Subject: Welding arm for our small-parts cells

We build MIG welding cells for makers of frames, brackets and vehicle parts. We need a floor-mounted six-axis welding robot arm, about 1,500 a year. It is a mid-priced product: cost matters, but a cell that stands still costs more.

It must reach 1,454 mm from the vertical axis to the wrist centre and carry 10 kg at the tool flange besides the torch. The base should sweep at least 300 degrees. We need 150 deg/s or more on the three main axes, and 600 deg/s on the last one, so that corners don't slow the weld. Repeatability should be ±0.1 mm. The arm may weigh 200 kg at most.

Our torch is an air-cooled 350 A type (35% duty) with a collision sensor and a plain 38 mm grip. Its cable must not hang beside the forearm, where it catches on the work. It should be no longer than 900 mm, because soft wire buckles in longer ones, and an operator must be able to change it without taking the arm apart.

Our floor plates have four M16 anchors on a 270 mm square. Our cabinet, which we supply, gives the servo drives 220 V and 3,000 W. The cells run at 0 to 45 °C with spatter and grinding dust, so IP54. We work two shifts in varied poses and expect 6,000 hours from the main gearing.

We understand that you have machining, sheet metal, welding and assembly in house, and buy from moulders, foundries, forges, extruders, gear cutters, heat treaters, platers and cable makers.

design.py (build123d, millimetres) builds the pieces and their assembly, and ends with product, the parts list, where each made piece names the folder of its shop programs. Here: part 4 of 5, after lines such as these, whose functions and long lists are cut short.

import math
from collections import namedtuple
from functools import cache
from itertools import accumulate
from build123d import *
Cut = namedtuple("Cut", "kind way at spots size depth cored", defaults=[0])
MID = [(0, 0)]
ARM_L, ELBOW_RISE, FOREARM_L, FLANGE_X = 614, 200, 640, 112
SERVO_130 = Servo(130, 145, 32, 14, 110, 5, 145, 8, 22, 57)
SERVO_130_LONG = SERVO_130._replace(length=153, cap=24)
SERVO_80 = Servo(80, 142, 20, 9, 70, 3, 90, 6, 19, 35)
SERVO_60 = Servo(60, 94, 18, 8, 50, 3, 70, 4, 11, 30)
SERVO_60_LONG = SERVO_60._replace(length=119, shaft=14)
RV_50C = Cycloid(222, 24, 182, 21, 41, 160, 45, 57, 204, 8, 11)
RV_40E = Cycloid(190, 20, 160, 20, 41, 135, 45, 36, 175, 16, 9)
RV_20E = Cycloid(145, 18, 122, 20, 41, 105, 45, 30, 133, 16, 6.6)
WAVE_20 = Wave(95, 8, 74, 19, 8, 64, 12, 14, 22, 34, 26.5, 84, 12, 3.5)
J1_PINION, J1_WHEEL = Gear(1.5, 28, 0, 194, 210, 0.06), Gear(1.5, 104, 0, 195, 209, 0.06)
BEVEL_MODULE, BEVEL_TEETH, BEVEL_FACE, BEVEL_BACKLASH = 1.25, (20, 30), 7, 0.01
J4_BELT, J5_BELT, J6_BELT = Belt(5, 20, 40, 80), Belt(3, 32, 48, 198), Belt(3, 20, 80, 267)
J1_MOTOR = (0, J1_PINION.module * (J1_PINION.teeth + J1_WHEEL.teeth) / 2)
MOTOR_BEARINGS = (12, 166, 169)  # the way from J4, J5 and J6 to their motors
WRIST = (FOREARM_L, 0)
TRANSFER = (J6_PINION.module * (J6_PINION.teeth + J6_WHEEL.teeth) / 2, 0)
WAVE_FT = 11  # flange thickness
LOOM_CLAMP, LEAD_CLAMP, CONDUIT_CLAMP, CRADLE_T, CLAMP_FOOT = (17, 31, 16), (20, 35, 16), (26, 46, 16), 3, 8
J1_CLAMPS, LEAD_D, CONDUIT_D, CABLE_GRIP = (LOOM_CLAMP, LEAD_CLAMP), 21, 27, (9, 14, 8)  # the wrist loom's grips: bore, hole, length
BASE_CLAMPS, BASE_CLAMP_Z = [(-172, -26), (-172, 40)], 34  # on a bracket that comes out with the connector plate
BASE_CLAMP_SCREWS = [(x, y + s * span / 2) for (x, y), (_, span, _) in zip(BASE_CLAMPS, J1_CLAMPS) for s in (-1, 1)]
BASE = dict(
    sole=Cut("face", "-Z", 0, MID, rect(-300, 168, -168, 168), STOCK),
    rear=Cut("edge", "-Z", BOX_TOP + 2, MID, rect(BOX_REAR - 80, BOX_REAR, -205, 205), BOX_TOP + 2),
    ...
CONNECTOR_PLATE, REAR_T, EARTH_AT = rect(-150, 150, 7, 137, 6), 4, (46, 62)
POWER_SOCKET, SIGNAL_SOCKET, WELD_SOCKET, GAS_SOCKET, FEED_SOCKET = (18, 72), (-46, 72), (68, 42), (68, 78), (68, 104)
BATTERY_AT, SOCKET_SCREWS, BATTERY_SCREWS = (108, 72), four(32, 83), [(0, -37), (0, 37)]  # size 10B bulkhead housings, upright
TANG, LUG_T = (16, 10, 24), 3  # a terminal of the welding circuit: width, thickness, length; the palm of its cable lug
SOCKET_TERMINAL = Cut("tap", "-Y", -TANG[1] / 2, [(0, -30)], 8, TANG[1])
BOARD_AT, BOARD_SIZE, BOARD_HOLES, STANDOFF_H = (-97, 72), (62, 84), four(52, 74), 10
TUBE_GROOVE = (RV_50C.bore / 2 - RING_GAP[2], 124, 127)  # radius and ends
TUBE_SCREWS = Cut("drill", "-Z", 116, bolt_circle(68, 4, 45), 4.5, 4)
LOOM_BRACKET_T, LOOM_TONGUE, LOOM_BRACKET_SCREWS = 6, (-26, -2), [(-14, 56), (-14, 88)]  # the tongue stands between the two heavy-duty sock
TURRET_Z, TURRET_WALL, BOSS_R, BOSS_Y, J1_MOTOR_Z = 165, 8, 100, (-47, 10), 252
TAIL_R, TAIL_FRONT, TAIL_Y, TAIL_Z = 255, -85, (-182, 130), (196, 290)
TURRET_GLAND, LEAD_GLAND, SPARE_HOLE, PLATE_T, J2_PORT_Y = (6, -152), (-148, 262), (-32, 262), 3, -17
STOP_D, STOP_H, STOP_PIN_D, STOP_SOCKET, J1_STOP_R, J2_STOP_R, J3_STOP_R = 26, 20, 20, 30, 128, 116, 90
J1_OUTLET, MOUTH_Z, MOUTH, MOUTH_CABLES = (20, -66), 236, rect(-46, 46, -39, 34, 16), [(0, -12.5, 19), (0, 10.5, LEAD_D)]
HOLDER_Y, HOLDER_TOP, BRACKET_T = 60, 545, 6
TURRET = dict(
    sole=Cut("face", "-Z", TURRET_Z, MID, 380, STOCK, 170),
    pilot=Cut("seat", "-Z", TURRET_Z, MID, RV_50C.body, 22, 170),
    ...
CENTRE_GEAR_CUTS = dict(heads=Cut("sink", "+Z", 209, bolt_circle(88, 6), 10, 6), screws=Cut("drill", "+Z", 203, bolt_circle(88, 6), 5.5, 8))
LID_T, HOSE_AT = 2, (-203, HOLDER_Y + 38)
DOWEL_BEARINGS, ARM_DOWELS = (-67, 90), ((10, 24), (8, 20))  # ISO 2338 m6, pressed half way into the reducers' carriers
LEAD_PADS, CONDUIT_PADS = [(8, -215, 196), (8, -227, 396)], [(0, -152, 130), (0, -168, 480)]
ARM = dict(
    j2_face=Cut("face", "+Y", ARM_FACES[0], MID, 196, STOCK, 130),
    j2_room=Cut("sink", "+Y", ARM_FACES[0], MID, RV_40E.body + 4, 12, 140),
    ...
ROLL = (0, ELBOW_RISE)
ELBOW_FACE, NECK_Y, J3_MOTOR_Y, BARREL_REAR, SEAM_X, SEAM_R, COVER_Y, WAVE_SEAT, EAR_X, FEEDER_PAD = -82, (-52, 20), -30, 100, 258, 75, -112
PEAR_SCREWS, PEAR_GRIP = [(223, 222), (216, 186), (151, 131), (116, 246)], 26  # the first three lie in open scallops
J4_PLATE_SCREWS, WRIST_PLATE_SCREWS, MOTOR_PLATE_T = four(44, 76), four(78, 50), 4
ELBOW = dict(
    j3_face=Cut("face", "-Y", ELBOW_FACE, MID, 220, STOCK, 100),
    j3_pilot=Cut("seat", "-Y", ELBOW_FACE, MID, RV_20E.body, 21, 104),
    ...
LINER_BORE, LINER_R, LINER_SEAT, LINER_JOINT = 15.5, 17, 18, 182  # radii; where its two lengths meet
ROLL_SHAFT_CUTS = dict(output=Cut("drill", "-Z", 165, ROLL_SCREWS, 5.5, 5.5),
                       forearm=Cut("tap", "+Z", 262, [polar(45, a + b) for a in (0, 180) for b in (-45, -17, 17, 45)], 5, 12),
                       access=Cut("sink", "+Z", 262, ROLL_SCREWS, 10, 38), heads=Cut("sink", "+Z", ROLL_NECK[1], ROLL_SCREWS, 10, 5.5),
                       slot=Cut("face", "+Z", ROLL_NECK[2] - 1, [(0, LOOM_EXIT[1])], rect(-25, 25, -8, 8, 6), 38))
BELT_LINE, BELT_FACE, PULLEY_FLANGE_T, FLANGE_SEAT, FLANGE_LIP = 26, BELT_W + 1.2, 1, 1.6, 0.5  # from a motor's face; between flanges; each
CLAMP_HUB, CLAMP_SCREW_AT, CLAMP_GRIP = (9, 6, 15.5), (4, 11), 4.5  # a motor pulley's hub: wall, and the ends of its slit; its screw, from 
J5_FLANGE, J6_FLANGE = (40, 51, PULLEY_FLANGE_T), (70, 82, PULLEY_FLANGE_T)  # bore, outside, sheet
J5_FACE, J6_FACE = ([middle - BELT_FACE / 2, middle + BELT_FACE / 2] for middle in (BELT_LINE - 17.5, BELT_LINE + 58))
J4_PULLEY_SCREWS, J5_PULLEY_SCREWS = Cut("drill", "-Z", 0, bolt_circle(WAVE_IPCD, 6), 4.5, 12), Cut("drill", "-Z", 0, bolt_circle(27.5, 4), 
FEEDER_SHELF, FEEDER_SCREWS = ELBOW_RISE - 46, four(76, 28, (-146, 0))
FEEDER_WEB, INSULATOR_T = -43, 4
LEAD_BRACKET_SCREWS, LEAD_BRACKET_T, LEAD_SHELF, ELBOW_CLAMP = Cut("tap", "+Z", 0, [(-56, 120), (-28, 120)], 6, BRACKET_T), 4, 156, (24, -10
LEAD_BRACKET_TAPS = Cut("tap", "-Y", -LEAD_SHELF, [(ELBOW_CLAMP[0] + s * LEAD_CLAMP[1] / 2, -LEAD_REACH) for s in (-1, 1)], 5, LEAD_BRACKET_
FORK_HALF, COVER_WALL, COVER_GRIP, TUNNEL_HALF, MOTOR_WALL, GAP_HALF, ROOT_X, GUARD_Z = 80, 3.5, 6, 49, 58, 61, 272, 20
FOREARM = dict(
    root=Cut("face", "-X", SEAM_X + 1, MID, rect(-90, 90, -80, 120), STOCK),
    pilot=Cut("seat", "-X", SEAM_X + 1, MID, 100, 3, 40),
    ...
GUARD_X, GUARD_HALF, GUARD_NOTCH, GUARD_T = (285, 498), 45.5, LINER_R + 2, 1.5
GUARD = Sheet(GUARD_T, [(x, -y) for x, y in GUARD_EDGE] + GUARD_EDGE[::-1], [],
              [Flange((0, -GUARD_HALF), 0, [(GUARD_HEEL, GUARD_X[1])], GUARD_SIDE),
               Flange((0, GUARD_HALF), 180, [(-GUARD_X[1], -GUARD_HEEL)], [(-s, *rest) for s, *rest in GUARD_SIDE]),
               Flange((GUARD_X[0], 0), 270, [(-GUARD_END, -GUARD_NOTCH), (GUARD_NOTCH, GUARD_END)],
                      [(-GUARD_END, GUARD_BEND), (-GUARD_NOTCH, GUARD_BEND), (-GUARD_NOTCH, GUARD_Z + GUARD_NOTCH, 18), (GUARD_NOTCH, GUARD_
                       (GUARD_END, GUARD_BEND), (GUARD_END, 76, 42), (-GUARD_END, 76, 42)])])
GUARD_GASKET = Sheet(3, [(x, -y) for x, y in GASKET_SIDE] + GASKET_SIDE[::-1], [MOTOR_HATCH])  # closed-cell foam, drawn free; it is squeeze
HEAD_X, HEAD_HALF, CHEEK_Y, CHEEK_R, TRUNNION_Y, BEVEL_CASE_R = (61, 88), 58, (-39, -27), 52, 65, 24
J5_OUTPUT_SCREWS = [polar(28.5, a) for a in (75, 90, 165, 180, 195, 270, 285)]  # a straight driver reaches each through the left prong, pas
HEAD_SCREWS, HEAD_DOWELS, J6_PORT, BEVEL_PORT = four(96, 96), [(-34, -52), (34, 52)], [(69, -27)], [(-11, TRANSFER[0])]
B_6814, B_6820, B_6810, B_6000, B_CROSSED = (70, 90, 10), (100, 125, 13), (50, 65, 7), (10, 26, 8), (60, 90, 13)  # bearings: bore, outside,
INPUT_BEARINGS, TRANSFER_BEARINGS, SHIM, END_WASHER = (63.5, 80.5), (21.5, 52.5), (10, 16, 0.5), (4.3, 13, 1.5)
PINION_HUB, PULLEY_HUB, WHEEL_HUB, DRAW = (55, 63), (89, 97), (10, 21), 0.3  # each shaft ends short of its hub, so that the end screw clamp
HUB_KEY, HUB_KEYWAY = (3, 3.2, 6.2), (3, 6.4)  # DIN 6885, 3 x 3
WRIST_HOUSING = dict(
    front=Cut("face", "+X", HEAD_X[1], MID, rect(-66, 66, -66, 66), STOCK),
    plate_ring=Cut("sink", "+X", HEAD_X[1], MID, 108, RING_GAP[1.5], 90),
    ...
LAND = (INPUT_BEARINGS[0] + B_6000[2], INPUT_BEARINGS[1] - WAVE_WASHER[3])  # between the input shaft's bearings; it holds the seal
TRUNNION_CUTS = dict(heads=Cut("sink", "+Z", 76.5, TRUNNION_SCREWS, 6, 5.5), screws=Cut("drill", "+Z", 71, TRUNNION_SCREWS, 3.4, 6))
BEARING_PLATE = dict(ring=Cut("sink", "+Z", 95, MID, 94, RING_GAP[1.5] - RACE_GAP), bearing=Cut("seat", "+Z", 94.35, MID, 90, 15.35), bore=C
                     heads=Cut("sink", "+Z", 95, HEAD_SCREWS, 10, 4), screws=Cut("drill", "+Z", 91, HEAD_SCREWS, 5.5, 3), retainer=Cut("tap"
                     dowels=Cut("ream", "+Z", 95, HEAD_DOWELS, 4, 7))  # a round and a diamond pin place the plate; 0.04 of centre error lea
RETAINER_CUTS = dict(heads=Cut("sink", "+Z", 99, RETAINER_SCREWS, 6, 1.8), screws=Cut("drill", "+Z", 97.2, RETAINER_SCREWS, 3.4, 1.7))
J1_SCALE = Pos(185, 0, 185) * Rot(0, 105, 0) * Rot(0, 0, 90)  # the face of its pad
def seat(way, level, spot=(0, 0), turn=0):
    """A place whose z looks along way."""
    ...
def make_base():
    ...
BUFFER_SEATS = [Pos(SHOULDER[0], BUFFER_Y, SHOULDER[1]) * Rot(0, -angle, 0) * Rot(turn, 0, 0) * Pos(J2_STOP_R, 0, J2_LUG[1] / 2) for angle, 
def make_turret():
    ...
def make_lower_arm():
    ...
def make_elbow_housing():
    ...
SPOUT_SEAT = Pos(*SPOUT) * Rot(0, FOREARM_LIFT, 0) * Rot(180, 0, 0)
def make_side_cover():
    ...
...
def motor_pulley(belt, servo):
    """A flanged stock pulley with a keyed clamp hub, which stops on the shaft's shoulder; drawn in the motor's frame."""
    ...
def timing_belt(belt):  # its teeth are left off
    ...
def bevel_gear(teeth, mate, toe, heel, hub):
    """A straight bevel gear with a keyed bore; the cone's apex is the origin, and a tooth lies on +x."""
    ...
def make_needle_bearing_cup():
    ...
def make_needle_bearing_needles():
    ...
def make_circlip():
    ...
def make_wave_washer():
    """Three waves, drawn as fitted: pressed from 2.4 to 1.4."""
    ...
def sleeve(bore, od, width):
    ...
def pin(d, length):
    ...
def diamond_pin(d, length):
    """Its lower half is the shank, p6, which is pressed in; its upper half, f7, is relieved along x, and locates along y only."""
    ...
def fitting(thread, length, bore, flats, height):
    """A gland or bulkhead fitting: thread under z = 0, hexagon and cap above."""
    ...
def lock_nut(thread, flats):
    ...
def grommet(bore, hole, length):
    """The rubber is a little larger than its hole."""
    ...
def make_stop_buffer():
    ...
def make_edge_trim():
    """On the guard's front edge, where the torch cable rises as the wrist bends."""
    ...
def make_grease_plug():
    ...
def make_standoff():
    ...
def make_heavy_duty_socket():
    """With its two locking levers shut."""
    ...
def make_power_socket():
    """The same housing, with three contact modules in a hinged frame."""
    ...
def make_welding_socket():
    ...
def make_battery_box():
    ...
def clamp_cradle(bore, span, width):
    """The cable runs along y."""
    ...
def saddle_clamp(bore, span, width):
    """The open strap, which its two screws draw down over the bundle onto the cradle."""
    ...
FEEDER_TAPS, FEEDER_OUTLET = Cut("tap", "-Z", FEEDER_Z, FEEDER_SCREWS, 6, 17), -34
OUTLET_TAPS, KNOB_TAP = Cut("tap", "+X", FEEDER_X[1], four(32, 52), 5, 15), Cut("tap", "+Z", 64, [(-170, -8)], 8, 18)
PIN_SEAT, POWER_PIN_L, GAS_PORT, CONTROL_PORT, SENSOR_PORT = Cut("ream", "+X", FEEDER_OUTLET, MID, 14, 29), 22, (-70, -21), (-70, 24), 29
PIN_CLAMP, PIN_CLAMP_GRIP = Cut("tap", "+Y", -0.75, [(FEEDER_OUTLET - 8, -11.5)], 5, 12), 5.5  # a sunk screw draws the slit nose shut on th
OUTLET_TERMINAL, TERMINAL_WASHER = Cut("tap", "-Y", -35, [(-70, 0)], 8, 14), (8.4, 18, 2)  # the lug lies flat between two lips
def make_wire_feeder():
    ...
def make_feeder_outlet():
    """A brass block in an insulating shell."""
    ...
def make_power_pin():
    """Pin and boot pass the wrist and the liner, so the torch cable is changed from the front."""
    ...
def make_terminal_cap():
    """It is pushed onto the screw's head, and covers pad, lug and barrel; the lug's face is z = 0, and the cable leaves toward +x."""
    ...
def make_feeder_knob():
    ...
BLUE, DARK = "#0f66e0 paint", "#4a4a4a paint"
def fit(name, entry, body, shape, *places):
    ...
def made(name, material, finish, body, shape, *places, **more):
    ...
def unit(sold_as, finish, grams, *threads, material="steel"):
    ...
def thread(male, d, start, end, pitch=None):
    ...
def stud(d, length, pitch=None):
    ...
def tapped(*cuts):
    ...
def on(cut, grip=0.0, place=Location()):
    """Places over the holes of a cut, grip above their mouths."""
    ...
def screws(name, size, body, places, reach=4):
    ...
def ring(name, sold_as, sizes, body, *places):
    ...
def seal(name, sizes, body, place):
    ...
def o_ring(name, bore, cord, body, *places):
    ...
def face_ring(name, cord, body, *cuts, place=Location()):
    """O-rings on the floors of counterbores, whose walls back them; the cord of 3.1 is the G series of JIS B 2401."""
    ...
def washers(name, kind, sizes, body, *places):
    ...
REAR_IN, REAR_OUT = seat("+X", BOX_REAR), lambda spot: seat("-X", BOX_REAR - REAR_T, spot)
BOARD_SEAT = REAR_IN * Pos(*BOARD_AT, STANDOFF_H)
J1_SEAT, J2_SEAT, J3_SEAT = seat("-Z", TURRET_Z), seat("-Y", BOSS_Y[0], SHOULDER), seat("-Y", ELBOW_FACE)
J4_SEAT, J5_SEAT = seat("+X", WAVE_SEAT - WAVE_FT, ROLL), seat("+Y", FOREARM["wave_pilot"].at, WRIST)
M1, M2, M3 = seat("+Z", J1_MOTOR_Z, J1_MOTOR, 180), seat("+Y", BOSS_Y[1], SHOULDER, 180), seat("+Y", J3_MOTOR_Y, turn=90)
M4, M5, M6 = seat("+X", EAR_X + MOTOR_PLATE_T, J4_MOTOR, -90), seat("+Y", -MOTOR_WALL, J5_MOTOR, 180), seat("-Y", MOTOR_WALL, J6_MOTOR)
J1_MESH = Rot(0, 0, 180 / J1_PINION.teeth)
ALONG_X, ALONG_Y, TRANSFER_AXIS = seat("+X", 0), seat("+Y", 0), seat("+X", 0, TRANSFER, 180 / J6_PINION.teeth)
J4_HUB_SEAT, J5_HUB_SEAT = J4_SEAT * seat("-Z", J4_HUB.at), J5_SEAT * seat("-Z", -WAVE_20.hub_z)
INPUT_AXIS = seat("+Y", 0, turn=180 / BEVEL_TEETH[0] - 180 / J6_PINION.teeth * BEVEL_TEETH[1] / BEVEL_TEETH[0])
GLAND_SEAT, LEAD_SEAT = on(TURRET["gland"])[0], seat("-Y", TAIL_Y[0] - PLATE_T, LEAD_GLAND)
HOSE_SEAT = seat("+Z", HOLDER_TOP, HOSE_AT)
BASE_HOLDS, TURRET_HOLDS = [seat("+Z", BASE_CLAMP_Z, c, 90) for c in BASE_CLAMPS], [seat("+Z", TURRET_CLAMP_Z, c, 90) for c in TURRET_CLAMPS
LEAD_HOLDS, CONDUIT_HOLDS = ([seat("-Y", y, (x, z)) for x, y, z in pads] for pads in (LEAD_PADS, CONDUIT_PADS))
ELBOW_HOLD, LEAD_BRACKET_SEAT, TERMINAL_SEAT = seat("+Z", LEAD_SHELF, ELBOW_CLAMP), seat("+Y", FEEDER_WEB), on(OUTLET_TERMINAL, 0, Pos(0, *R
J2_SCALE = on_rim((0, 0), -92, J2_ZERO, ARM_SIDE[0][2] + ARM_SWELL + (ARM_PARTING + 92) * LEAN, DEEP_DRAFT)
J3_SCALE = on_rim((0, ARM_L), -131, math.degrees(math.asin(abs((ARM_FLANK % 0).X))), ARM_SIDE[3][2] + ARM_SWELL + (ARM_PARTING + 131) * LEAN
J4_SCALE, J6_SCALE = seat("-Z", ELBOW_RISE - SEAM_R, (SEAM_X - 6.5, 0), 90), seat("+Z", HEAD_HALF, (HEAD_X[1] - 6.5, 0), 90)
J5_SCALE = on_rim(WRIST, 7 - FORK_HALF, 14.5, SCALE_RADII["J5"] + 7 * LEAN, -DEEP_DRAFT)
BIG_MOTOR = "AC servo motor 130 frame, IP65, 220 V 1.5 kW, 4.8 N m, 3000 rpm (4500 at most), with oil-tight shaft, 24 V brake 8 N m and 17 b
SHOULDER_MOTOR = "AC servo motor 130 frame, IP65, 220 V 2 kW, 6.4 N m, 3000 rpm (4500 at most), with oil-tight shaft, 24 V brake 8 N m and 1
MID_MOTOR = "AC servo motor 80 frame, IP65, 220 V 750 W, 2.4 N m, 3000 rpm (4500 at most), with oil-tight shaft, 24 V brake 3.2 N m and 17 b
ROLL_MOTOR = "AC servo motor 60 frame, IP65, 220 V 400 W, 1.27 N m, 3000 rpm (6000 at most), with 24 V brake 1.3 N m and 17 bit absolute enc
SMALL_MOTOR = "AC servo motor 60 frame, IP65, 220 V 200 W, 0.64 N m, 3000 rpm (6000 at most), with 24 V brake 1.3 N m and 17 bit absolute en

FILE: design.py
J1_UNIT, J2_UNIT, J3_UNIT = "hollow cycloidal reducer RV-50C with output seal, 32.54 to 1, 490 N m", "cycloidal reducer RV-40E, 121 to 1, 412 N m", "cycloidal reducer RV-20E, 121 to 1, 167 N m"
J4_UNIT, J5_UNIT = "strain wave reducer, hollow unit 32, 50 to 1, 76 N m, bore 36", "flat strain wave reducer, size 20, 80 to 1, 24 N m"
MODULAR_SOCKET = "heavy-duty bulkhead socket 10B with hinged frame and three modules: 8 pins 400 V 16 A, 12 pins 250 V 10 A, 17 pins 160 V 10 A"
FEEDER, TORCH = "four-roll wire feeder 24 V 60 W with gas valve", "air-cooled MIG torch 350 A with collision sensor and rotary cable connector"

if __name__ == "__main__":
    loom_clamp, lead_clamp = (unit(f"saddle clamp strap {bore}", "#6a6a6a plastic", 6, material="PA6") for bore, _, _ in J1_CLAMPS)
    loom_cradle, lead_cradle = (unit(f"saddle clamp cradle {bore}", "#6a6a6a plastic", 3, material="PA6") for bore, _, _ in J1_CLAMPS)
    cable_grip = unit("split cable grip 14, bore 9", "black rubber", 2, material="rubber NBR")
    conduit_gland = unit("conduit gland M32x1.5", "black plastic", 20, stud(32, 11), material="PA6")
    buffer = unit("stop buffer 25 x 12, urethane on a steel stud M8", "black rubber", 18, stud(8, 12))
    stop_pin, stop_sleeve = make_stop_pin(), sleeve(STOP_PIN_D - 0.5, STOP_D, STOP_H - 1)
    urethane = unit("urethane sleeve 19.5 x 26 x 19, 90 Shore A", "black rubber", 5, material="rubber")
    plug = unit("taper screw plug DIN906 R1/4", "blackened steel", 7, stud(13.2, 9))
    long_key, short_key = unit("parallel key DIN 6885 A 6x6x40", "steel", 11), unit("parallel key DIN 6885 A 4x4x10", "steel", 1.2)
    big_rotor = unit(BIG_MOTOR, "ground steel", 2200, tapped(Cut("tap", "-Z", -SERVO_130.shaft_l, MID, 6, 16)))
    small_motor, small_rotor = unit(SMALL_MOTOR, "#6f6c68 paint", 1050), unit(SMALL_MOTOR, "ground steel", 300)
    input_bearings, transfer_bearing, needle_bearing = [seat("+Y", y) for y in INPUT_BEARINGS], *[seat("+X", x, TRANSFER) for x in TRANSFER_BEARINGS]
    shim, flat_scale = unit("shim ring 10 x 16 x 0.5, steel, DIN 988", "steel", 0.5), make_flat_scale()  # those behind the bevel gears are picked to set the mesh
    needles, bevel = "drawn cup needle bearing HK1212, 12 x 18 x 12", "hardened bevel gear of a lapped pair, module 1.25, {} teeth, keyed bore 10"

    def hub_screw_on(motor, servo):
        return on(hub_screw(servo), CLAMP_GRIP + 0.5, motor)

    def pulley_flanges(name, sizes, body, place, face):
        shape = sleeve(*sizes)
        return fit(name, unit("timing pulley flange {} x {} x {}".format(*sizes), "zinc steel", round(shape.volume * 0.00785)), body, shape, place * seat("-Z", face[0]), place * seat("+Z", face[1]))

    def stock_pulley(belt, servo, grams):
        return unit(f"timing pulley HTD {belt.pitch}M, {belt.small} teeth, 9 mm belt, keyed clamp hub, bore {servo.shaft}", "aluminium", grams, tapped(hub_screw(servo)), material="aluminium 6061")

    def stock_belt(belt):
        length = belt.pitch * belt.teeth
        return {**unit(f"timing belt HTD {belt.pitch}M, 9 wide, endless, {length} long", "black rubber", round(length * belt.pitch / 150), material="rubber"), "flexible": True}

    assembly = Compound(children=[
        *made("Base", "cast iron", BLUE, "base", make_base()),  # Base
        *made("Base hatch", "steel DC01", "zinc steel", "base", make_base_hatch(), Pos(0, 0, BASE["hatch"].depth)),  # Base hatch
        *screws("Hatch screw", "ISO7380 M4x8", "base", on(BASE["hatch_screws"], HATCH.t)),  # Hatch screw
        *made("Connector plate", "mild steel S235", DARK, "base", make_connector_plate(), REAR_IN),  # Connector plate
        *screws("Connector plate screw", "ISO4762 M5x12", "base", on(BASE["plate_screws"], REAR_T)),  # Connector plate screw
        *washers("Earth washer", "serrated lock washer", (8.4, 15, 1.2), "base", *on(BASE["earth"])),  # Earth washer
        *screws("Earth screw", "ISO4762 M8x12", "base", on(BASE["earth"], 1.2)),  # Earth screw
        *washers("Plate earth washer", "serrated lock washer", (4.3, 8, 1.2), "base", *on(REAR_PLATE_CUTS["earth"], 0, REAR_IN)),  # Plate earth washer
        *screws("Plate earth screw", "ISO4762 M4x6", "base", on(REAR_PLATE_CUTS["earth"], 2, REAR_IN)),  # Plate earth screw
        *fit("Power socket", unit(MODULAR_SOCKET, "grey paint", 230, material="aluminium"), "base", make_power_socket(), REAR_OUT(POWER_SOCKET)),  # Power socket
        *fit("Signal socket", unit("heavy-duty bulkhead socket 10B, 42 pins, gold, coded", "grey paint", 170, material="aluminium"), "base", make_heavy_duty_socket(), REAR_OUT(SIGNAL_SOCKET)),  # Signal socket
        *fit("Battery box", unit("panel battery box with lithium pack 3.6 V 5.2 Ah", "black plastic", 70, material="ABS"), "base", make_battery_box(), REAR_OUT(BATTERY_AT)),  # Battery box
        *screws("Socket screw", "ISO4762 M4x8", "base", on(REAR_PLATE_CUTS["sockets"], 4, REAR_IN)),  # Socket screw
        *fit("Welding socket", unit("insulated welding panel socket 35-50, 400 A", "black plastic", 120, stud(20, 16), tapped(SOCKET_TERMINAL), material="brass"), "base", make_welding_socket(), REAR_OUT(WELD_SOCKET)),  # Welding socket
        *screws("Socket terminal screw, thread lock", "ISO4762 M8x12", "base", on(SOCKET_TERMINAL, LUG_T, REAR_OUT(WELD_SOCKET))),  # Socket terminal screw, thread lock
        *fit("Welding socket nut", unit("lock nut M20x1.5", "nickel", 9, thread(False, 20, (0, 0, 5), (0, 0, 0)), material="brass"), "base", lock_nut(20, 24), REAR_IN * Pos(*WELD_SOCKET)),  # Welding socket nut
        *fit("Gas union", unit("bulkhead push-in union 6, M14x1", "nickel", 25, stud(14, 14, 1), material="brass"), "base", fitting(14, 14, 6, 17, 14), REAR_OUT(GAS_SOCKET)),  # Gas union

        *fit("Feeder socket", unit("circular panel socket, 8 pins 5 A, M14x1", "nickel", 20, stud(14, 14, 1), material="brass"), "base", fitting(14, 14, 9, 17, 14), REAR_OUT(FEED_SOCKET)),  # Feeder socket
        *fit("Panel nut", unit("lock nut M14x1", "nickel", 5, thread(False, 14, (0, 0, 5), (0, 0, 0), 1), material="brass"), "base", lock_nut(14, 17), REAR_IN * Pos(*GAS_SOCKET), REAR_IN * Pos(*FEED_SOCKET)),  # Panel nut
        *fit("Standoff", unit("hexagon standoff M3x10, male and female", "brass", 2, stud(3, REAR_T), thread(False, 3, (0, 0, STANDOFF_H), (0, 0, 3)), material="brass"), "base", make_standoff(), *on(REAR_PLATE_CUTS["board"], 0, REAR_IN)),  # Standoff
        *made("Encoder board", "FR4", "green", "base", make_encoder_board(), BOARD_SEAT),  # Encoder board
        *screws("Board screw", "ISO4762 M3x6", "base", on(REAR_PLATE_CUTS["board"], STANDOFF_H + 1.6, REAR_IN)),  # Board screw
        *made("Loom bracket", "mild steel S235", "zinc steel", "base", make_loom_bracket(), seat("-Z", BASE_CLAMP_Z - LOOM_BRACKET_T)),  # Loom bracket
        *screws("Loom bracket screw, thread lock", "ISO4762 M5x10", "base", on(REAR_PLATE_CUTS["bracket"], LOOM_BRACKET_T, REAR_IN)),  # Loom bracket screw, thread lock
        *fit("Loom cradle", loom_cradle, "base", clamp_cradle(*LOOM_CLAMP), BASE_HOLDS[0]),  # Loom cradle
        *fit("Loom clamp", loom_clamp, "base", saddle_clamp(*LOOM_CLAMP), BASE_HOLDS[0]),  # Loom clamp
        *fit("Cable cradle", lead_cradle, "base", clamp_cradle(*LEAD_CLAMP), BASE_HOLDS[1]),  # Cable cradle
        *fit("Cable clamp", lead_clamp, "base", saddle_clamp(*LEAD_CLAMP), BASE_HOLDS[1]),  # Cable clamp
        *screws("Base clamp screw", "ISO4762 M5x16", "base", [seat("+Z", BASE_CLAMP_Z + CLAMP_FOOT, s) for s in BASE_CLAMP_SCREWS]),  # Base clamp screw
        *fit("Grease plug", plug, "base", make_grease_plug(), *on(BASE["fill"], -2)),  # Grease plug
        *face_ring("Inlet O-ring", 2, "base", BASE["inlet_ring"]),  # Inlet O-ring
        *fit("J1 reducer carrier", unit(J1_UNIT, "ground steel", 8200, tapped(*J1_CARRIER)), "base", reducer_carrier(RV_50C, *J1_CARRIER), J1_SEAT),  # J1 reducer carrier
        *screws("J1 carrier screw", "ISO4762 M10x35", "base", on(BASE["bolt_seats"], -1)),  # J1 carrier screw
        *made("Cable tube", "steel C45", "blackened steel", "base", make_cable_tube()),  # Cable tube
        *o_ring("Tube O-ring", 53.5, 2, "base", Pos(0, 0, sum(TUBE_GROOVE[1:]) / 2)),  # Tube O-ring
        *screws("Tube screw", "ISO4762 M4x12", "base", on(TUBE_SCREWS)),  # Tube screw
        *made("Tube liner", "acetal (POM)", "black plastic", "base", make_tube_liner()),  # Tube liner
        *made("Turret", "ductile iron", BLUE, "turret", make_turret()),  # Turret
        *fit("J1 reducer case", unit(J1_UNIT, "grey steel", 5900), "turret", reducer_case(RV_50C), J1_SEAT),  # J1 reducer case
        *o_ring("J1 case O-ring", RV_50C.body - 5, 3, "turret", J1_SEAT * Pos(0, 0, CASE_RING)),  # J1 case O-ring
        *screws("J1 case screw", "ISO4762 M10x40", "turret", on(TURRET["case_bolts"], RV_50C.flange)),  # J1 case screw
        *fit("J1 reducer input", unit(J1_UNIT, "ground steel", 500, tapped(J1_INPUT_TAPS)), "J1 input", turned(J1_INPUT, J1_INPUT_TAPS)),  # J1 reducer input
        *made("Centre gear", "case-hardening steel 16MnCr5", "ground steel", "J1 input", make_centre_gear()),  # Centre gear
        *screws("Centre gear screw, thread lock", "ISO4762 M5x16", "J1 input", on(CENTRE_GEAR_CUTS["screws"])),  # Centre gear screw, thread lock
        *ring("Centre bearing inner ring", "thin section bearing 70 x 90 x 10, radial, 12 kN", B_6814, "J1 input", Pos(0, 0, 211)),  # Centre bearing inner ring
        *ring("Centre bearing outer ring", "thin section bearing 70 x 90 x 10, radial, 12 kN", B_6814, "turret", Pos(0, 0, 211)),  # Centre bearing outer ring
        *seal("J1 seal", (55, 72, 8), "turret", seat("-Z", 231)),  # J1 seal
        *face_ring("Motor O-ring", 3.1, "turret", TURRET["j1_pilot"], TURRET["j2_motor_pilot"]),  # Motor O-ring
        *fit("J1 motor", unit(BIG_MOTOR, "#2c2c2c paint", 6300), "turret", servo_case(SERVO_130), M1),  # J1 motor
        *fit("J1 motor rotor", big_rotor, "J1 rotor", servo_rotor(SERVO_130), M1 * J1_MESH),  # J1 motor rotor
        *fit("Motor key", long_key, "J1 rotor", parallel_key(*shaft_key(SERVO_130)), M1 * J1_MESH),  # Motor key
        *made("Waist pinion", "case-hardening steel 16MnCr5", "ground steel", "J1 rotor", make_waist_pinion(), M1 * J1_MESH * Pos(0, 0, -J1_MOTOR_Z)),  # Waist pinion
        *washers("Pinion washer", "shaft end washer", (6.6, 30, 3), "J1 rotor", seat("-Z", J1_PINION.start, J1_MOTOR)),  # Pinion washer
        *screws("Pinion screw, thread lock", "ISO4762 M6x16", "J1 rotor", [seat("-Z", J1_PINION.start - 3, J1_MOTOR)]),  # Pinion screw, thread lock
        *screws("J1 motor screw", "ISO4762 M8x25", "turret", on(TURRET["j1_screws"], SERVO_130.flange)),  # J1 motor screw
        *made("Stop pin", "alloy steel 42CrMo4", "blackened steel", "turret", stop_pin, *on(TURRET["j1_stop"])),  # Stop pin
        *fit("Stop sleeve", urethane, "turret", stop_sleeve, *on(TURRET["j1_stop"])),  # Stop sleeve
        *fit("Stop buffer", buffer, "turret", make_stop_buffer(), *BUFFER_SEATS),  # Stop buffer
        *made("Flat scale", "aluminium 5052-H32", "white paint", "turret", flat_scale, J1_SCALE),  # Flat scale
        *made("Diaphragm", "rubber", "black rubber", "turret", make_diaphragm(), Pos(0, 0, MOUTH_Z + DIAPHRAGM.t)),  # Diaphragm
        *made("Diaphragm ring", "steel DC01", "zinc steel", "turret", make_diaphragm_ring(), Pos(0, 0, MOUTH_Z + DIAPHRAGM.t + DIAPHRAGM_RING.t)),  # Diaphragm ring
        *screws("Diaphragm screw, thread lock", "ISO7380 M4x12", "turret", on(TURRET["mouth_screws"], DIAPHRAGM.t + DIAPHRAGM_RING.t)),  # Diaphragm screw, thread lock
        *fit("Grease plug", plug, "turret", make_grease_plug(), *on(TURRET["fill"]), *on(TURRET["j1_drain"])),  # Grease plug
        *fit("Loom cradle", loom_cradle, "turret", clamp_cradle(*LOOM_CLAMP), TURRET_HOLDS[0]),  # Loom cradle
        *fit("Loom clamp", loom_clamp, "turret", saddle_clamp(*LOOM_CLAMP), TURRET_HOLDS[0]),  # Loom clamp
        *fit("Cable cradle", lead_cradle, "turret", clamp_cradle(*LEAD_CLAMP), TURRET_HOLDS[1]),  # Cable cradle
        *fit("Cable clamp", lead_clamp, "turret", saddle_clamp(*LEAD_CLAMP), TURRET_HOLDS[1]),  # Cable clamp
        *screws("Turret clamp screw", "ISO4762 M5x16", "turret", on(TURRET["clamp_screws"], CLAMP_FOOT), 40),  # Turret clamp screw
        *made("Turret lid", "steel DC01", DARK, "turret", make_turret_lid(), Pos(0, 0, TAIL_Z[1] + LID_T)),  # Turret lid
        *screws("Lid screw", "ISO4762 M5x10", "turret", on(TURRET["lid_screws"], LID_T)),  # Lid screw
        *made("Gland plate", "mild steel S235", DARK, "turret", make_gland_plate(), seat("-Y", TAIL_Y[0] - PLATE_T)),  # Gland plate
        *screws("Gland plate screw", "ISO4762 M5x10", "turret", on(TURRET["side_screws"], PLATE_T)),  # Gland plate screw
        *fit("Lead gland", unit("brass cable gland M32x1.5", "nickel", 90, stud(32, 10), material="brass"), "turret", fitting(32, 10, LEAD_D, 36, 24), LEAD_SEAT),  # Lead gland
        *fit("Gland nut", unit("lock nut M32x1.5", "nickel", 14, thread(False, 32, (0, 0, 5), (0, 0, 0)), material="brass"), "turret", lock_nut(32, 36), seat("+Y", TAIL_Y[0], LEAD_GLAND)),  # Gland nut
        *fit("Blanking plug", unit("blanking plug 14", "black rubber", 2, material="rubber NBR"), "turret", grommet(0, 14, 6), seat("-Y", TAIL_Y[0] - PLATE_T, SPARE_HOLE)),  # Blanking plug
        *fit("Conduit gland", conduit_gland, "turret", fitting(32, 11, CONDUIT_D, 36, 12), GLAND_SEAT),  # Conduit gland
        *made("Conduit holder", "mild steel S235", "#77777a paint", "turret", make_conduit_holder(), seat("-Y", HOLDER_Y)),  # Conduit holder
        *screws("Holder screw", "ISO4762 M6x16", "turret", on(TURRET["holder_screws"], LID_T + BRACKET_T)),  # Holder screw
        *fit("Guide bush", unit("screw-in guide bush M25x1.5, bore 18", "black plastic", 9, stud(25, 12), material="PA6"), "turret", fitting(25, 12, 18, 30, 10), HOSE_SEAT),  # Guide bush
        *fit("Guide bush nut", unit("lock nut M25x1.5", "nickel", 12, thread(False, 25, (0, 0, 5), (0, 0, 0)), material="brass"), "turret", lock_nut(25, 30), seat("-Z", HOLDER_TOP - BRACKET_T, HOSE_AT)),  # Guide bush nut
        *fit("J2 reducer case", unit(J2_UNIT, "grey steel", 3700), "turret", reducer_case(RV_40E), J2_SEAT),  # J2 reducer case
        *o_ring("J2 case O-ring", RV_40E.body - 5, 3, "turret", J2_SEAT * Pos(0, 0, CASE_RING)),  # J2 case O-ring
        *screws("J2 case screw", "ISO4762 M8x35", "turret", on(TURRET["j2_bolts"], RV_40E.flange)),  # J2 case screw
        *fit("J2 motor", unit(SHOULDER_MOTOR, "#2c2c2c paint", 6900), "turret", servo_case(SERVO_130_LONG, -1), M2),  # J2 motor
        *fit("J2 motor rotor", unit(SHOULDER_MOTOR, "ground steel", 2400, big_rotor["threads"]), "J2 rotor", servo_rotor(SERVO_130_LONG), M2),  # J2 motor rotor
        *fit("Motor key", long_key, "J2 rotor", parallel_key(*shaft_key(SERVO_130)), M2),  # Motor key
        *fit("J2 reducer input gear", unit(J2_UNIT, "ground steel", 300), "J2 rotor", input_gear(RV_40E, SERVO_130, 98), M2),  # J2 reducer input gear
        *screws("J2 draw bolt, thread lock", "ISO4762 M6x45", "J2 rotor", [M2 * seat("-Z", -SERVO_130.shaft_l - DRAW_BOLT_GRIP)]),  # J2 draw bolt, thread lock
        *screws("J2 motor screw", "ISO4762 M8x25", "turret", on(TURRET["j2_screws"], SERVO_130.flange)),  # J2 motor screw
        *made("Lower arm", "aluminium A356", BLUE, "lower arm", make_lower_arm()),  # Lower arm
        *made("J2 scale", "aluminium 5052-H32", "white paint", "lower arm", make_rolled_scale(SCALE_RADII["J2"]), J2_SCALE),  # J2 scale
        *made("Flat scale", "aluminium 5052-H32", "white paint", "lower arm", flat_scale, J3_SCALE),  # Flat scale
        *fit("J2 reducer carrier", unit(J2_UNIT, "ground steel", 5500, tapped(*J2_CARRIER)), "lower arm", reducer_carrier(RV_40E, *J2_CARRIER), seat("-Y", BOSS_Y[0])),  # J2 reducer carrier
        *face_ring("Shoulder O-ring", 3.1, "lower arm", ARM["j2_ring"]),  # Shoulder O-ring
        *washers("Shoulder washer", "hardened washer ISO 7092", (15, 24, 2.5), "lower arm", *on(ARM["j2_bolts"])),  # Shoulder washer
        *screws("Shoulder screw", "ISO4762 M14x45", "lower arm", on(ARM["j2_bolts"], 2.5)),  # Shoulder screw
        *fit("Shoulder dowel", {"bought": "ISO2338 10x24"}, "lower arm", pin(*ARM_DOWELS[0]), *on(ARM["j2_dowel"], -ARM_DOWELS[0][1] / 2)),  # Shoulder dowel
        *fit("J3 reducer carrier", unit(J3_UNIT, "ground steel", 2700, tapped(*J3_CARRIER)), "lower arm", reducer_carrier(RV_20E, *J3_CARRIER), seat("-Y", ELBOW_FACE, (0, ARM_L))),  # J3 reducer carrier
        *face_ring("Elbow O-ring", 3.1, "lower arm", ARM["j3_ring"]),  # Elbow O-ring
        *washers("Elbow washer", "hardened washer ISO 7092", (10.5, 18, 1.6), "lower arm", *on(ARM["j3_bolts"])),  # Elbow washer
        *screws("Elbow screw", "ISO4762 M10x35", "lower arm", on(ARM["j3_bolts"], 1.6)),  # Elbow screw
        *fit("Elbow dowel", {"bought": "ISO2338 8x20"}, "lower arm", pin(*ARM_DOWELS[1]), *on(ARM["j3_dowel"], -ARM_DOWELS[1][1] / 2)),  # Elbow dowel
        *fit("Grease plug", plug, "lower arm", make_grease_plug(), *on(ARM["j2_drain"], -2), *on(ARM["drain"], -2)),  # Grease plug
        *fit("Cable cradle", lead_cradle, "lower arm", clamp_cradle(*LEAD_CLAMP), *LEAD_HOLDS),  # Cable cradle
        *fit("Conduit cradle", unit("saddle clamp cradle 26", DARK, 4, material="PA6"), "lower arm", clamp_cradle(*CONDUIT_CLAMP), *CONDUIT_HOLDS),  # Conduit cradle
        *fit("Cable clamp", lead_clamp, "lower arm", saddle_clamp(*LEAD_CLAMP), *LEAD_HOLDS),  # Cable clamp
        *fit("Conduit clamp", unit("saddle clamp strap 26", DARK, 8, material="PA6"), "lower arm", saddle_clamp(*CONDUIT_CLAMP), *CONDUIT_HOLDS),  # Conduit clamp
        *screws("Arm clamp screw", "ISO4762 M5x16", "lower arm", [p for _, _, z in LEAD_PADS + CONDUIT_PADS for p in on(ARM[f"clamp_{z}"], CLAMP_FOOT)]),  # Arm clamp screw
        *made("Elbow housing", "aluminium A356", BLUE, "elbow", make_elbow_housing()),  # Elbow housing
        *fit("J3 reducer case", unit(J3_UNIT, "grey steel", 1850), "elbow", reducer_case(RV_20E), J3_SEAT),  # J3 reducer case
        *o_ring("J3 case O-ring", RV_20E.body - 5, 3, "elbow", J3_SEAT * Pos(0, 0, CASE_RING)),  # J3 case O-ring
        *screws("J3 case screw", "ISO4762 M6x30", "elbow", on(ELBOW["j3_bolts"], RV_20E.flange)),  # J3 case screw
        *face_ring("J3 motor O-ring", 3.1, "elbow", ELBOW["motor_pilot"]),  # J3 motor O-ring
        *fit("J3 motor", unit(MID_MOTOR, "#2c2c2c paint", 2700), "elbow", servo_case(SERVO_80, -1), M3),  # J3 motor
        *fit("J3 motor rotor", unit(MID_MOTOR, "ground steel", 900, tapped(Cut("tap", "-Z", -SERVO_80.shaft_l, MID, 6, 16))), "J3 rotor", servo_rotor(SERVO_80), M3),  # J3 motor rotor
        *fit("J3 motor key", unit("parallel key DIN 6885 A 6x6x20", "steel", 6), "J3 rotor", parallel_key(*shaft_key(SERVO_80)), M3),  # J3 motor key
        *fit("J3 reducer input gear", unit(J3_UNIT, "ground steel", 200), "J3 rotor", input_gear(RV_20E, SERVO_80, 93), M3),  # J3 reducer input gear
        *screws("J3 draw bolt, thread lock", "ISO4762 M6x45", "J3 rotor", [M3 * seat("-Z", -SERVO_80.shaft_l - DRAW_BOLT_GRIP)]),  # J3 draw bolt, thread lock
        *screws("J3 motor screw", "ISO4762 M6x20", "elbow", on(ELBOW["motor_screws"], SERVO_80.flange), 140),  # J3 motor screw
        *made("Stop pin", "alloy steel 42CrMo4", "blackened steel", "elbow", stop_pin, *on(ELBOW["stops"])),  # Stop pin
        *fit("Stop sleeve", urethane, "elbow", stop_sleeve, *on(ELBOW["stops"])),  # Stop sleeve
        *made("J4 scale", "aluminium 5052-H32", "white paint", "elbow", make_rolled_scale(SCALE_RADII["J4"]), J4_SCALE),  # J4 scale
        *fit("Grease plug", plug, "elbow", make_grease_plug(), *on(ELBOW["fill"])),  # Grease plug
        *made("Side cover", "aluminium A356", BLUE, "elbow", make_side_cover()),  # Side cover
        *screws("Side cover screw", "ISO4762 M5x35", "elbow", on(ELBOW["cover_screws"], PEAR_GRIP), 55),  # Side cover screw
        *fit("Conduit gland", conduit_gland, "elbow", fitting(32, 11, CONDUIT_D, 36, 12), SPOUT_SEAT),  # Conduit gland
        *fit("Motor lead gland", unit("cable gland M20x1.5", "black plastic", 12, stud(20, 10), material="PA6"), "elbow", fitting(20, 10, 11, 24, 14), *on(ELBOW["gland"])),  # Motor lead gland
        *fit("Cable grip", cable_grip, "elbow", grommet(*CABLE_GRIP), *on(ELBOW["grip"])),  # Cable grip
        *fit("J4 reducer housing", unit(J4_UNIT, "grey steel", 3060), "elbow", make_wave_housing(), J4_SEAT),  # J4 reducer housing
        *screws("J4 housing screw", "ISO4762 M5x20", "elbow", on(ELBOW["wave_screws"], WAVE_FT)),  # J4 housing screw
        *fit("J4 wave generator", unit(J4_UNIT, "ground steel", 400, tapped(J4_HUB)), "J4 input", make_wave_input_shaft(), J4_SEAT),  # J4 wave generator
        *made("J4 pulley", "aluminium 6061-T6", "aluminium", "J4 input", make_j4_pulley(), J4_HUB_SEAT),  # J4 pulley
        *screws("J4 pulley screw, thread lock", "ISO4762 M4x16", "J4 input", on(J4_HUB, J4_PULLEY_SCREWS.depth, J4_SEAT)),  # J4 pulley screw, thread lock
        *fit("J4 motor", unit(ROLL_MOTOR, "#6f6c68 paint", 1300), "elbow", servo_case(SERVO_60_LONG), M4),  # J4 motor
        *fit("J4 motor rotor", unit(ROLL_MOTOR, "ground steel", 420), "J4 rotor", servo_rotor(SERVO_60_LONG), M4),  # J4 motor rotor
        *made("Roll motor plate", "mild steel S235", "zinc steel", "elbow", make_roll_motor_plate(), M4 * Rot(0, 0, 90)),  # Roll motor plate
        *screws("J4 motor screw", "ISO4762 M4x12", "elbow", on(MOTOR_PLATE_TAPS, SERVO_60.flange, M4)),  # J4 motor screw
        *screws("J4 plate screw", "ISO4762 M4x12", "elbow", [seat("+X", EAR_X + MOTOR_PLATE_T, s) for s in ELBOW["plate_screws"].spots]),  # J4 plate screw
        *fit("J4 motor pulley", stock_pulley(J4_BELT, SERVO_60_LONG, 38), "J4 rotor", motor_pulley(J4_BELT, SERVO_60_LONG), M4),  # J4 motor pulley
        *fit("J4 motor key", unit("parallel key DIN 6885 A 5x5x10", "steel", 1.8), "J4 rotor", parallel_key(*shaft_key(SERVO_60_LONG)), M4),  # J4 motor key
        *screws("J4 hub screw, thread lock", "ISO4762 M4x12", "J4 rotor", hub_screw_on(M4, SERVO_60_LONG), 14),  # J4 hub screw, thread lock
        *fit("J4 belt", stock_belt(J4_BELT), "elbow", timing_belt(J4_BELT), seat("+X", EAR_X + MOTOR_PLATE_T - BELT_LINE, ROLL, MOTOR_BEARINGS[0])),  # J4 belt
        *made("Belt cover", "aluminium A356", BLUE, "elbow", make_belt_cover()),  # Belt cover
        *screws("Belt cover screw", "ISO4762 M4x12", "elbow", on(ELBOW["belt_cover_screws"], 5), 60),  # Belt cover screw
        *seal("Belt cover seal", (2 * LINER_R, 45, 7), "elbow", on(BELT_COVER["seal"], -7)[0]),  # Belt cover seal
        *ring("Roll bearing outer ring", "thin section bearing 100 x 125 x 13, radial, 18.3 kN", B_6820, "elbow", seat("+X", 231, ROLL)),  # Roll bearing outer ring
        *seal("J4 seal", (100, 125, 12), "elbow", seat("-X", SEAM_X - 1, ROLL)),  # J4 seal
        *made("Feeder bracket", "mild steel S235", "#2c2c2c paint", "elbow", make_feeder_bracket(), seat("-Y", FEEDER_WEB)),  # Feeder bracket
        *screws("Bracket screw, thread lock", "ISO4762 M8x20", "elbow", on(ELBOW["feeder_screws"], BRACKET_T)),  # Bracket screw, thread lock
        *made("Lead bracket", "mild steel S235", "#2c2c2c paint", "elbow", make_lead_bracket(), LEAD_BRACKET_SEAT),  # Lead bracket
        *screws("Lead bracket screw, thread lock", "ISO4762 M6x10", "elbow", on(LEAD_BRACKET_SCREWS, LEAD_BRACKET_T, seat("-Y", FEEDER_WEB))),  # Lead bracket screw, thread lock
        *fit("Cable cradle", lead_cradle, "elbow", clamp_cradle(*LEAD_CLAMP), ELBOW_HOLD),  # Cable cradle
        *fit("Cable clamp", lead_clamp, "elbow", saddle_clamp(*LEAD_CLAMP), ELBOW_HOLD),  # Cable clamp
        *screws("Elbow clamp screw", "ISO4762 M5x12", "elbow", on(LEAD_BRACKET_TAPS, CLAMP_FOOT, LEAD_BRACKET_SEAT)),  # Elbow clamp screw
        *made("Feeder insulator", "acetal (POM)", "black plastic", "elbow", make_feeder_insulator(), Pos(0, 0, FEEDER_SHELF + INSULATOR_T)),  # Feeder insulator
        *fit("Wire feeder", unit(FEEDER, "#c4c4c6 plastic", 3000, tapped(FEEDER_TAPS, OUTLET_TAPS, KNOB_TAP), material="PA6-GF30"), "elbow", make_wire_feeder(), Pos(0, *ROLL)),  # Wire feeder
        *fit("Feeder outlet", unit(FEEDER, "#4a4a4a plastic", 480, tapped(PIN_CLAMP, OUTLET_TERMINAL), material="brass"), "elbow", make_feeder_outlet(), Pos(0, *ROLL)),  # Feeder outlet
        *fit("Feeder pressure knob", unit(FEEDER, "black plastic", 30, stud(8, 14), material="PA6"), "elbow", make_feeder_knob(), *on(KNOB_TAP, 0, Pos(0, *ROLL))),  # Feeder pressure knob
        *fit("Power pin", unit("power pin of a torch cable in its boot, 350 A, 14 mm, with gas seals", "black plastic", 70, material="brass"), "elbow", make_power_pin(), *on(PIN_SEAT, 0, Pos(0, *ROLL))),  # Power pin
        *screws("Pin clamp screw", "ISO4762 M5x16", "elbow", on(PIN_CLAMP, PIN_CLAMP_GRIP, Pos(0, *ROLL)), 20),  # Pin clamp screw
        *screws("Outlet screw", "ISO4762 M5x45", "elbow", on(OUTLET_TAPS, 32, Pos(0, *ROLL))),  # Outlet screw

        *washers("Terminal washer", "conical spring washer DIN 6796", TERMINAL_WASHER, "elbow", TERMINAL_SEAT * Pos(0, 0, LUG_T)),  # Terminal washer
        *screws("Outlet terminal screw, thread lock", "ISO4762 M8x16", "elbow", [TERMINAL_SEAT * Pos(0, 0, LUG_T + TERMINAL_WASHER[2])]),  # Outlet terminal screw, thread lock
        *fit("Terminal cap", unit("insulating cap for an M8 cable lug", "black rubber", 14, material="rubber EPDM"), "elbow", make_terminal_cap(), TERMINAL_SEAT),  # Terminal cap
        *screws("Feeder screw", "ISO4762 M6x25", "elbow", on(FEEDER_TAPS, INSULATOR_T + BRACKET_T, Pos(0, *ROLL))),  # Feeder screw
        *made("Forearm", "aluminium A356", BLUE, "forearm", make_forearm()),  # Forearm
        *made("J5 scale", "aluminium 5052-H32", "white paint", "forearm", make_rolled_scale(SCALE_RADII["J5"]), J5_SCALE),  # J5 scale
        *fit("J4 reducer output", unit(J4_UNIT, "ground steel", 900, tapped(J4_OUTPUT)), "forearm", make_wave_output(), seat("+X", WAVE_SEAT - WAVE_FT)),  # J4 reducer output
        *made("Roll shaft", "steel C45", "ground steel", "forearm", make_roll_shaft(), ALONG_X),  # Roll shaft
        *screws("Roll shaft screw", "ISO4762 M5x12", "forearm", on(ROLL_SHAFT_CUTS["heads"], -ROLL_SHAFT_CUTS["heads"].depth, ALONG_X), 95),  # Roll shaft screw
        *made("Liner tube", "acetal (POM)", "black plastic", "forearm", make_liner_tube(), ALONG_X),  # Liner tube
        *made("Liner nose", "acetal (POM)", "black plastic", "forearm", make_liner_nose(), ALONG_X),  # Liner nose
        *ring("Roll bearing inner ring", "thin section bearing 100 x 125 x 13, radial, 18.3 kN", B_6820, "forearm", seat("+X", 231)),  # Roll bearing inner ring
        *washers("Forearm washer", "hardened washer ISO 7089", (5.3, 10, 1), "forearm", *[seat("+X", ROOT_X, s) for s in FOREARM["bolts"].spots]),  # Forearm washer
        *screws("Forearm screw", "ISO4762 M5x20", "forearm", [seat("+X", ROOT_X + 1, s) for s in FOREARM["bolts"].spots]),  # Forearm screw
        *fit("Cable grip", cable_grip, "forearm", grommet(*CABLE_GRIP), *on(FOREARM["grip"])),  # Cable grip
        *made("Cable guard", "steel DC01", "#17181c paint", "forearm", make_cable_guard(), Pos(0, 0, GUARD_Z)),  # Cable guard
        *made("Guard gasket", "foam", "black rubber", "forearm", make_guard_gasket(), Pos(0, 0, GUARD_Z + GUARD_GASKET.t)),  # Guard gasket
        *fit("Edge trim", unit("self-adhesive edge trim for 1.5 mm sheet, 68 long", "black rubber", 3, material="rubber CR"), "forearm", make_edge_trim(), Pos(GUARD_X[1], 0, GUARD_Z)),  # Edge trim
        *screws("Guard screw", "ISO7380 M4x8", "forearm", on(FOREARM["guard_screws"], GUARD.t)),  # Guard screw
        *fit("J5 motor", small_motor, "forearm", servo_case(SERVO_60, -1), M5),  # J5 motor
        *fit("J6 motor", small_motor, "forearm", servo_case(SERVO_60), M6),  # J6 motor
        *fit("Wrist motor rotor", small_rotor, "J5 rotor", servo_rotor(SERVO_60), M5),  # Wrist motor rotor
        *fit("Wrist motor rotor", small_rotor, "J6 rotor", servo_rotor(SERVO_60), M6),  # Wrist motor rotor
        *made("Wrist motor plate", "mild steel S235", "zinc steel", "forearm", make_wrist_motor_plate(), M5, M6),  # Wrist motor plate
        *screws("J5 motor screw", "ISO4762 M4x12", "forearm", on(MOTOR_PLATE_TAPS, SERVO_60.flange, M5)),  # J5 motor screw
        *screws("J6 motor screw", "ISO4762 M4x12", "forearm", on(MOTOR_PLATE_TAPS, SERVO_60.flange, M6)),  # J6 motor screw
        *screws("J5 plate screw", "ISO4762 M4x12", "forearm", on(FOREARM["plate_screws-Y"], MOTOR_PLATE_T)),  # J5 plate screw
        *screws("J6 plate screw", "ISO4762 M4x12", "forearm", on(FOREARM["plate_screws+Y"], MOTOR_PLATE_T)),  # J6 plate screw
        *fit("J5 motor pulley", stock_pulley(J5_BELT, SERVO_60, 38), "J5 rotor", motor_pulley(J5_BELT, SERVO_60), M5),  # J5 motor pulley
        *fit("J6 motor pulley", stock_pulley(J6_BELT, SERVO_60, 24), "J6 rotor", motor_pulley(J6_BELT, SERVO_60), M6),  # J6 motor pulley
        *fit("Wrist motor key", short_key, "J5 rotor", parallel_key(*shaft_key(SERVO_60)), M5),  # Wrist motor key
        *fit("Wrist motor key", short_key, "J6 rotor", parallel_key(*shaft_key(SERVO_60)), M6),  # Wrist motor key
        *screws("J5 hub screw, thread lock", "ISO4762 M4x12", "J5 rotor", hub_screw_on(M5, SERVO_60), 14),  # J5 hub screw, thread lock
        *screws("J6 hub screw, thread lock", "ISO4762 M4x12", "J6 rotor", hub_screw_on(M6, SERVO_60), 14),  # J6 hub screw, thread lock
        *fit("J5 belt", stock_belt(J5_BELT), "forearm", timing_belt(J5_BELT), seat("-Y", -MOTOR_WALL - BELT_LINE, WRIST, MOTOR_BEARINGS[1])),  # J5 belt
        *fit("J6 belt", stock_belt(J6_BELT), "forearm", timing_belt(J6_BELT), seat("-Y", MOTOR_WALL + BELT_LINE, WRIST, MOTOR_BEARINGS[2])),  # J6 belt
        *fit("J5 reducer housing", unit(J5_UNIT, "grey steel", 620), "forearm", flat_wave_housing(WAVE_20), J5_SEAT),  # J5 reducer housing
        *screws("J5 housing screw", "ISO4762 M3x16", "forearm", on(FOREARM["wave_screws"], WAVE_20.flange)),  # J5 housing screw
        *fit("J5 wave generator", unit(J5_UNIT, "ground steel", 90, tapped(J5_HUB)), "J5 input", flat_wave_generator(WAVE_20, J5_HUB), J5_SEAT),  # J5 wave generator
        *made("J5 pulley", "aluminium 6061-T6", "aluminium", "J5 input", make_j5_pulley(), J5_HUB_SEAT, set=True),  # J5 pulley
        *pulley_flanges("J5 pulley flange", J5_FLANGE, "J5 input", J5_HUB_SEAT, J5_FACE),  # J5 pulley flange
        *screws("J5 pulley screw, thread lock", "ISO4762 M3x16", "J5 input", on(J5_HUB, J5_PULLEY_SCREWS.depth, J5_SEAT)),  # J5 pulley screw, thread lock
        *ring("Trunnion bearing outer ring", "thin section bearing 50 x 65 x 7, radial, sealed, 6.1 kN", B_6810, "forearm", seat("+Y", 68, WRIST)),  # Trunnion bearing outer ring
        *made("Right fork cover", "aluminium A356", BLUE, "forearm", make_right_fork_cover(), seat("-Y", -FORK_HALF)),  # Right fork cover
        *made("Left fork cover", "aluminium A356", BLUE, "forearm", make_left_fork_cover(), seat("-Y", FORK_HALF)),  # Left fork cover
        *screws("Right cover screw", "ISO4762 M4x12", "forearm", on(FOREARM["cover_screws-Y"], COVER_GRIP)),  # Right cover screw
        *screws("Left cover screw", "ISO4762 M4x12", "forearm", on(FOREARM["cover_screws+Y"], COVER_GRIP), 24),  # Left cover screw
        *made("Wrist housing", "aluminium A356", BLUE, "wrist", make_wrist_housing()),  # Wrist housing
        *made("Flat scale", "aluminium 5052-H32", "white paint", "wrist", flat_scale, J6_SCALE),  # Flat scale
        *fit("J5 reducer output", unit(J5_UNIT, "ground steel", 280, tapped(J5_OUTPUT)), "wrist", flat_wave_output(WAVE_20, J5_OUTPUT), seat("+Y", FOREARM["wave_pilot"].at)),  # J5 reducer output
        *screws("Wrist screw", "ISO4762 M4x20", "wrist", [seat("+Y", CHEEK_Y[1], s) for s in J5_OUTPUT_SCREWS]),  # Wrist screw
        *made("Trunnion", "steel C45", "ground steel", "wrist", make_trunnion(), ALONG_Y),  # Trunnion
        *face_ring("Trunnion O-ring", 1, "wrist", WRIST_HOUSING["trunnion_ring"]),  # Trunnion O-ring
        *screws("Trunnion screw", "ISO4762 M3x12", "wrist", on(TRUNNION_CUTS["screws"], 0, ALONG_Y)),  # Trunnion screw
        *ring("Trunnion bearing inner ring", "thin section bearing 50 x 65 x 7, radial, sealed, 6.1 kN", B_6810, "wrist", seat("+Y", 68)),  # Trunnion bearing inner ring
        *ring("Shaft bearing outer ring", "BEARING 6000", B_6000, "wrist", *input_bearings, transfer_bearing),  # Shaft bearing outer ring
        *ring("Shaft bearing inner ring", "BEARING 6000", B_6000, "J6 input", *input_bearings),  # Shaft bearing inner ring
        *ring("Shaft bearing inner ring", "BEARING 6000", B_6000, "J6 transfer", transfer_bearing),  # Shaft bearing inner ring
        *seal("J6 input seal", (12, 22, 7), "wrist", seat("-Y", LAND[1] - 0.3)),  # J6 input seal
        *fit("Wave washer", unit("wave spring washer 21.4 x 25.6 x 0.3 for a bearing of 26, 40 N", "blackened steel", 0.4, material="spring steel"), "wrist", make_wave_washer(), seat("+Y", LAND[1])),  # Wave washer
        *made("Input shaft", "alloy steel 42CrMo4", "ground steel", "J6 input", make_input_shaft(), INPUT_AXIS),  # Input shaft
        *fit("Shim", shim, "J6 input", sleeve(*SHIM), seat("+Y", PINION_HUB[1]), seat("-Y", PULLEY_HUB[0])),  # Shim
        *fit("Input key", unit("parallel key DIN 6885 A 3x3x8", "steel", 0.5), "J6 input", parallel_key(*HUB_KEY, 0, 8), *[INPUT_AXIS * Pos(0, 0, hub[0]) for hub in (PINION_HUB, PULLEY_HUB)]),  # Input key
        *made("J6 pulley", "aluminium 6061-T6", "aluminium", "J6 input", make_j6_pulley(), INPUT_AXIS, set=True),  # J6 pulley
        *pulley_flanges("J6 pulley flange", J6_FLANGE, "J6 input", INPUT_AXIS, J6_FACE),  # J6 pulley flange
        *washers("Hub washer", "shaft end washer", END_WASHER, "J6 input", seat("-Y", PINION_HUB[0]), seat("+Y", PULLEY_HUB[1])),  # Hub washer
        *screws("J6 pulley screw, thread lock", "ISO7380 M4x10", "J6 input", [seat("+Y", PULLEY_HUB[1] + END_WASHER[2])]),  # J6 pulley screw, thread lock
        *fit("Bevel pinion", unit(bevel.format(BEVEL_TEETH[0]), "ground steel", 16, material="case-hardening steel 16MnCr5"), "J6 input", bevel_gear(*BEVEL_TEETH, PINION_HUB[0] - TRANSFER[0], 20, PINION_HUB[1] - TRANSFER[0]), INPUT_AXIS * Pos(0, 0, TRANSFER[0])),  # Bevel pinion
        *screws("Bevel pinion screw, thread lock", "ISO7380 M4x10", "J6 input", [seat("-Y", PINION_HUB[0] - END_WASHER[2])]),  # Bevel pinion screw, thread lock
        *made("Transfer shaft", "case-hardening steel 16MnCr5", "ground steel", "J6 transfer", make_transfer_shaft(), TRANSFER_AXIS),  # Transfer shaft
        *fit("Needle bearing cup", unit(needles, "steel", 5.5, material="bearing steel"), "wrist", make_needle_bearing_cup(), needle_bearing),  # Needle bearing cup
        *fit("Needle bearing needles", unit(needles, "ground steel", 4.5, material="bearing steel"), "wrist", make_needle_bearing_needles(), needle_bearing),  # Needle bearing needles
        *fit("Circlip", {**unit("internal circlip 26 x 1.2, DIN 472", "blackened steel", 1.6, material="spring steel"), "flexible": True}, "wrist", make_circlip(), seat("-X", TRANSFER_BEARINGS[0], TRANSFER)),  # Circlip
        *fit("Shim", shim, "J6 transfer", sleeve(*SHIM), seat("+X", WHEEL_HUB[1], TRANSFER)),  # Shim
        *fit("Wheel key", unit("parallel key DIN 6885 A 3x3x10", "steel", 0.7), "J6 transfer", parallel_key(*HUB_KEY, WHEEL_HUB[1] - 10, WHEEL_HUB[1]), TRANSFER_AXIS),  # Wheel key
        *fit("Bevel wheel", unit(bevel.format(BEVEL_TEETH[1]), "ground steel", 42, material="case-hardening steel 16MnCr5"), "J6 transfer", bevel_gear(*BEVEL_TEETH[::-1], WHEEL_HUB[0], 15.5, WHEEL_HUB[1]), TRANSFER_AXIS),  # Bevel wheel
        *washers("Hub washer", "shaft end washer", END_WASHER, "J6 transfer", seat("-X", WHEEL_HUB[0], TRANSFER)),  # Hub washer
        *screws("Bevel wheel screw, thread lock", "ISO7380 M4x10", "J6 transfer", [seat("-X", WHEEL_HUB[0] - END_WASHER[2], TRANSFER)], 40),  # Bevel wheel screw, thread lock
        *fit("End cap", unit("end cap seal 40 x 7, nbr", BLUE, 13, material="rubber NBR"), "wrist", turned([(0, 0, 0), (20, 0), (20, 7), (18, 7, 0), (18, 1.5, 0), (0, 1.5, 0)]), seat("+X", -BEVEL_CASE_R, TRANSFER)),  # End cap
        *screws("Grease screw, thread sealant", "ISO4762 M5x6", "wrist", [on(WRIST_HOUSING[port + side])[0] for side in ("+Z", "-Z") for port in ("grease", "bevel_grease")]),  # Grease screw, thread sealant
        *seal("J6 rear seal", (50, 58, 4), "wrist", seat("+X", HEAD_X[0])),  # J6 rear seal
        *made("Bearing plate", "aluminium 6061-T6", "aluminium", "wrist", make_bearing_plate(), ALONG_X),  # Bearing plate
        *face_ring("Plate O-ring", 1.5, "wrist", WRIST_HOUSING["plate_ring"]),  # Plate O-ring
        *screws("Bearing plate screw", "ISO4762 M5x12", "wrist", on(BEARING_PLATE["screws"], 0, ALONG_X)),  # Bearing plate screw
        *fit("Plate dowel", {"bought": "ISO2338 4x12"}, "wrist", pin(4, 12), on(WRIST_HOUSING["dowels"], -6)[0]),  # Plate dowel
        *fit("Plate diamond pin", unit("diamond locating pin 4 x 12", "ground steel", 1), "wrist", diamond_pin(4, 12), on(WRIST_HOUSING["dowels"], -6)[1] * Rot(0, 0, math.degrees(math.atan2(*HEAD_DOWELS[1][::-1])))),  # Plate diamond pin
        *ring("Flange bearing outer ring", "crossed roller bearing RB6013", B_CROSSED, "wrist", seat("+X", 79)),  # Flange bearing outer ring
        *made("Retaining ring", "steel C45", "blackened steel", "wrist", make_retaining_ring(), ALONG_X),  # Retaining ring
        *face_ring("Retainer O-ring", 1.5, "wrist", BEARING_PLATE["ring"], place=ALONG_X),  # Retainer O-ring
        *screws("Retainer screw, thread lock", "ISO7380 M3x8", "wrist", on(RETAINER_CUTS["screws"], 0, ALONG_X)),  # Retainer screw, thread lock
        *seal("J6 front seal", (70, 78, 5), "wrist", seat("-X", 99)),  # J6 front seal
        *made("Tool flange", "steel C45", "nickel", "flange", make_tool_flange(), ALONG_X),  # Tool flange
        *ring("Flange bearing inner ring", "crossed roller bearing RB6013", B_CROSSED, "flange", seat("+X", 79)),  # Flange bearing inner ring
        *made("Ring gear", "case-hardening steel 16MnCr5", "ground steel", "flange", make_ring_gear(), ALONG_X),  # Ring gear
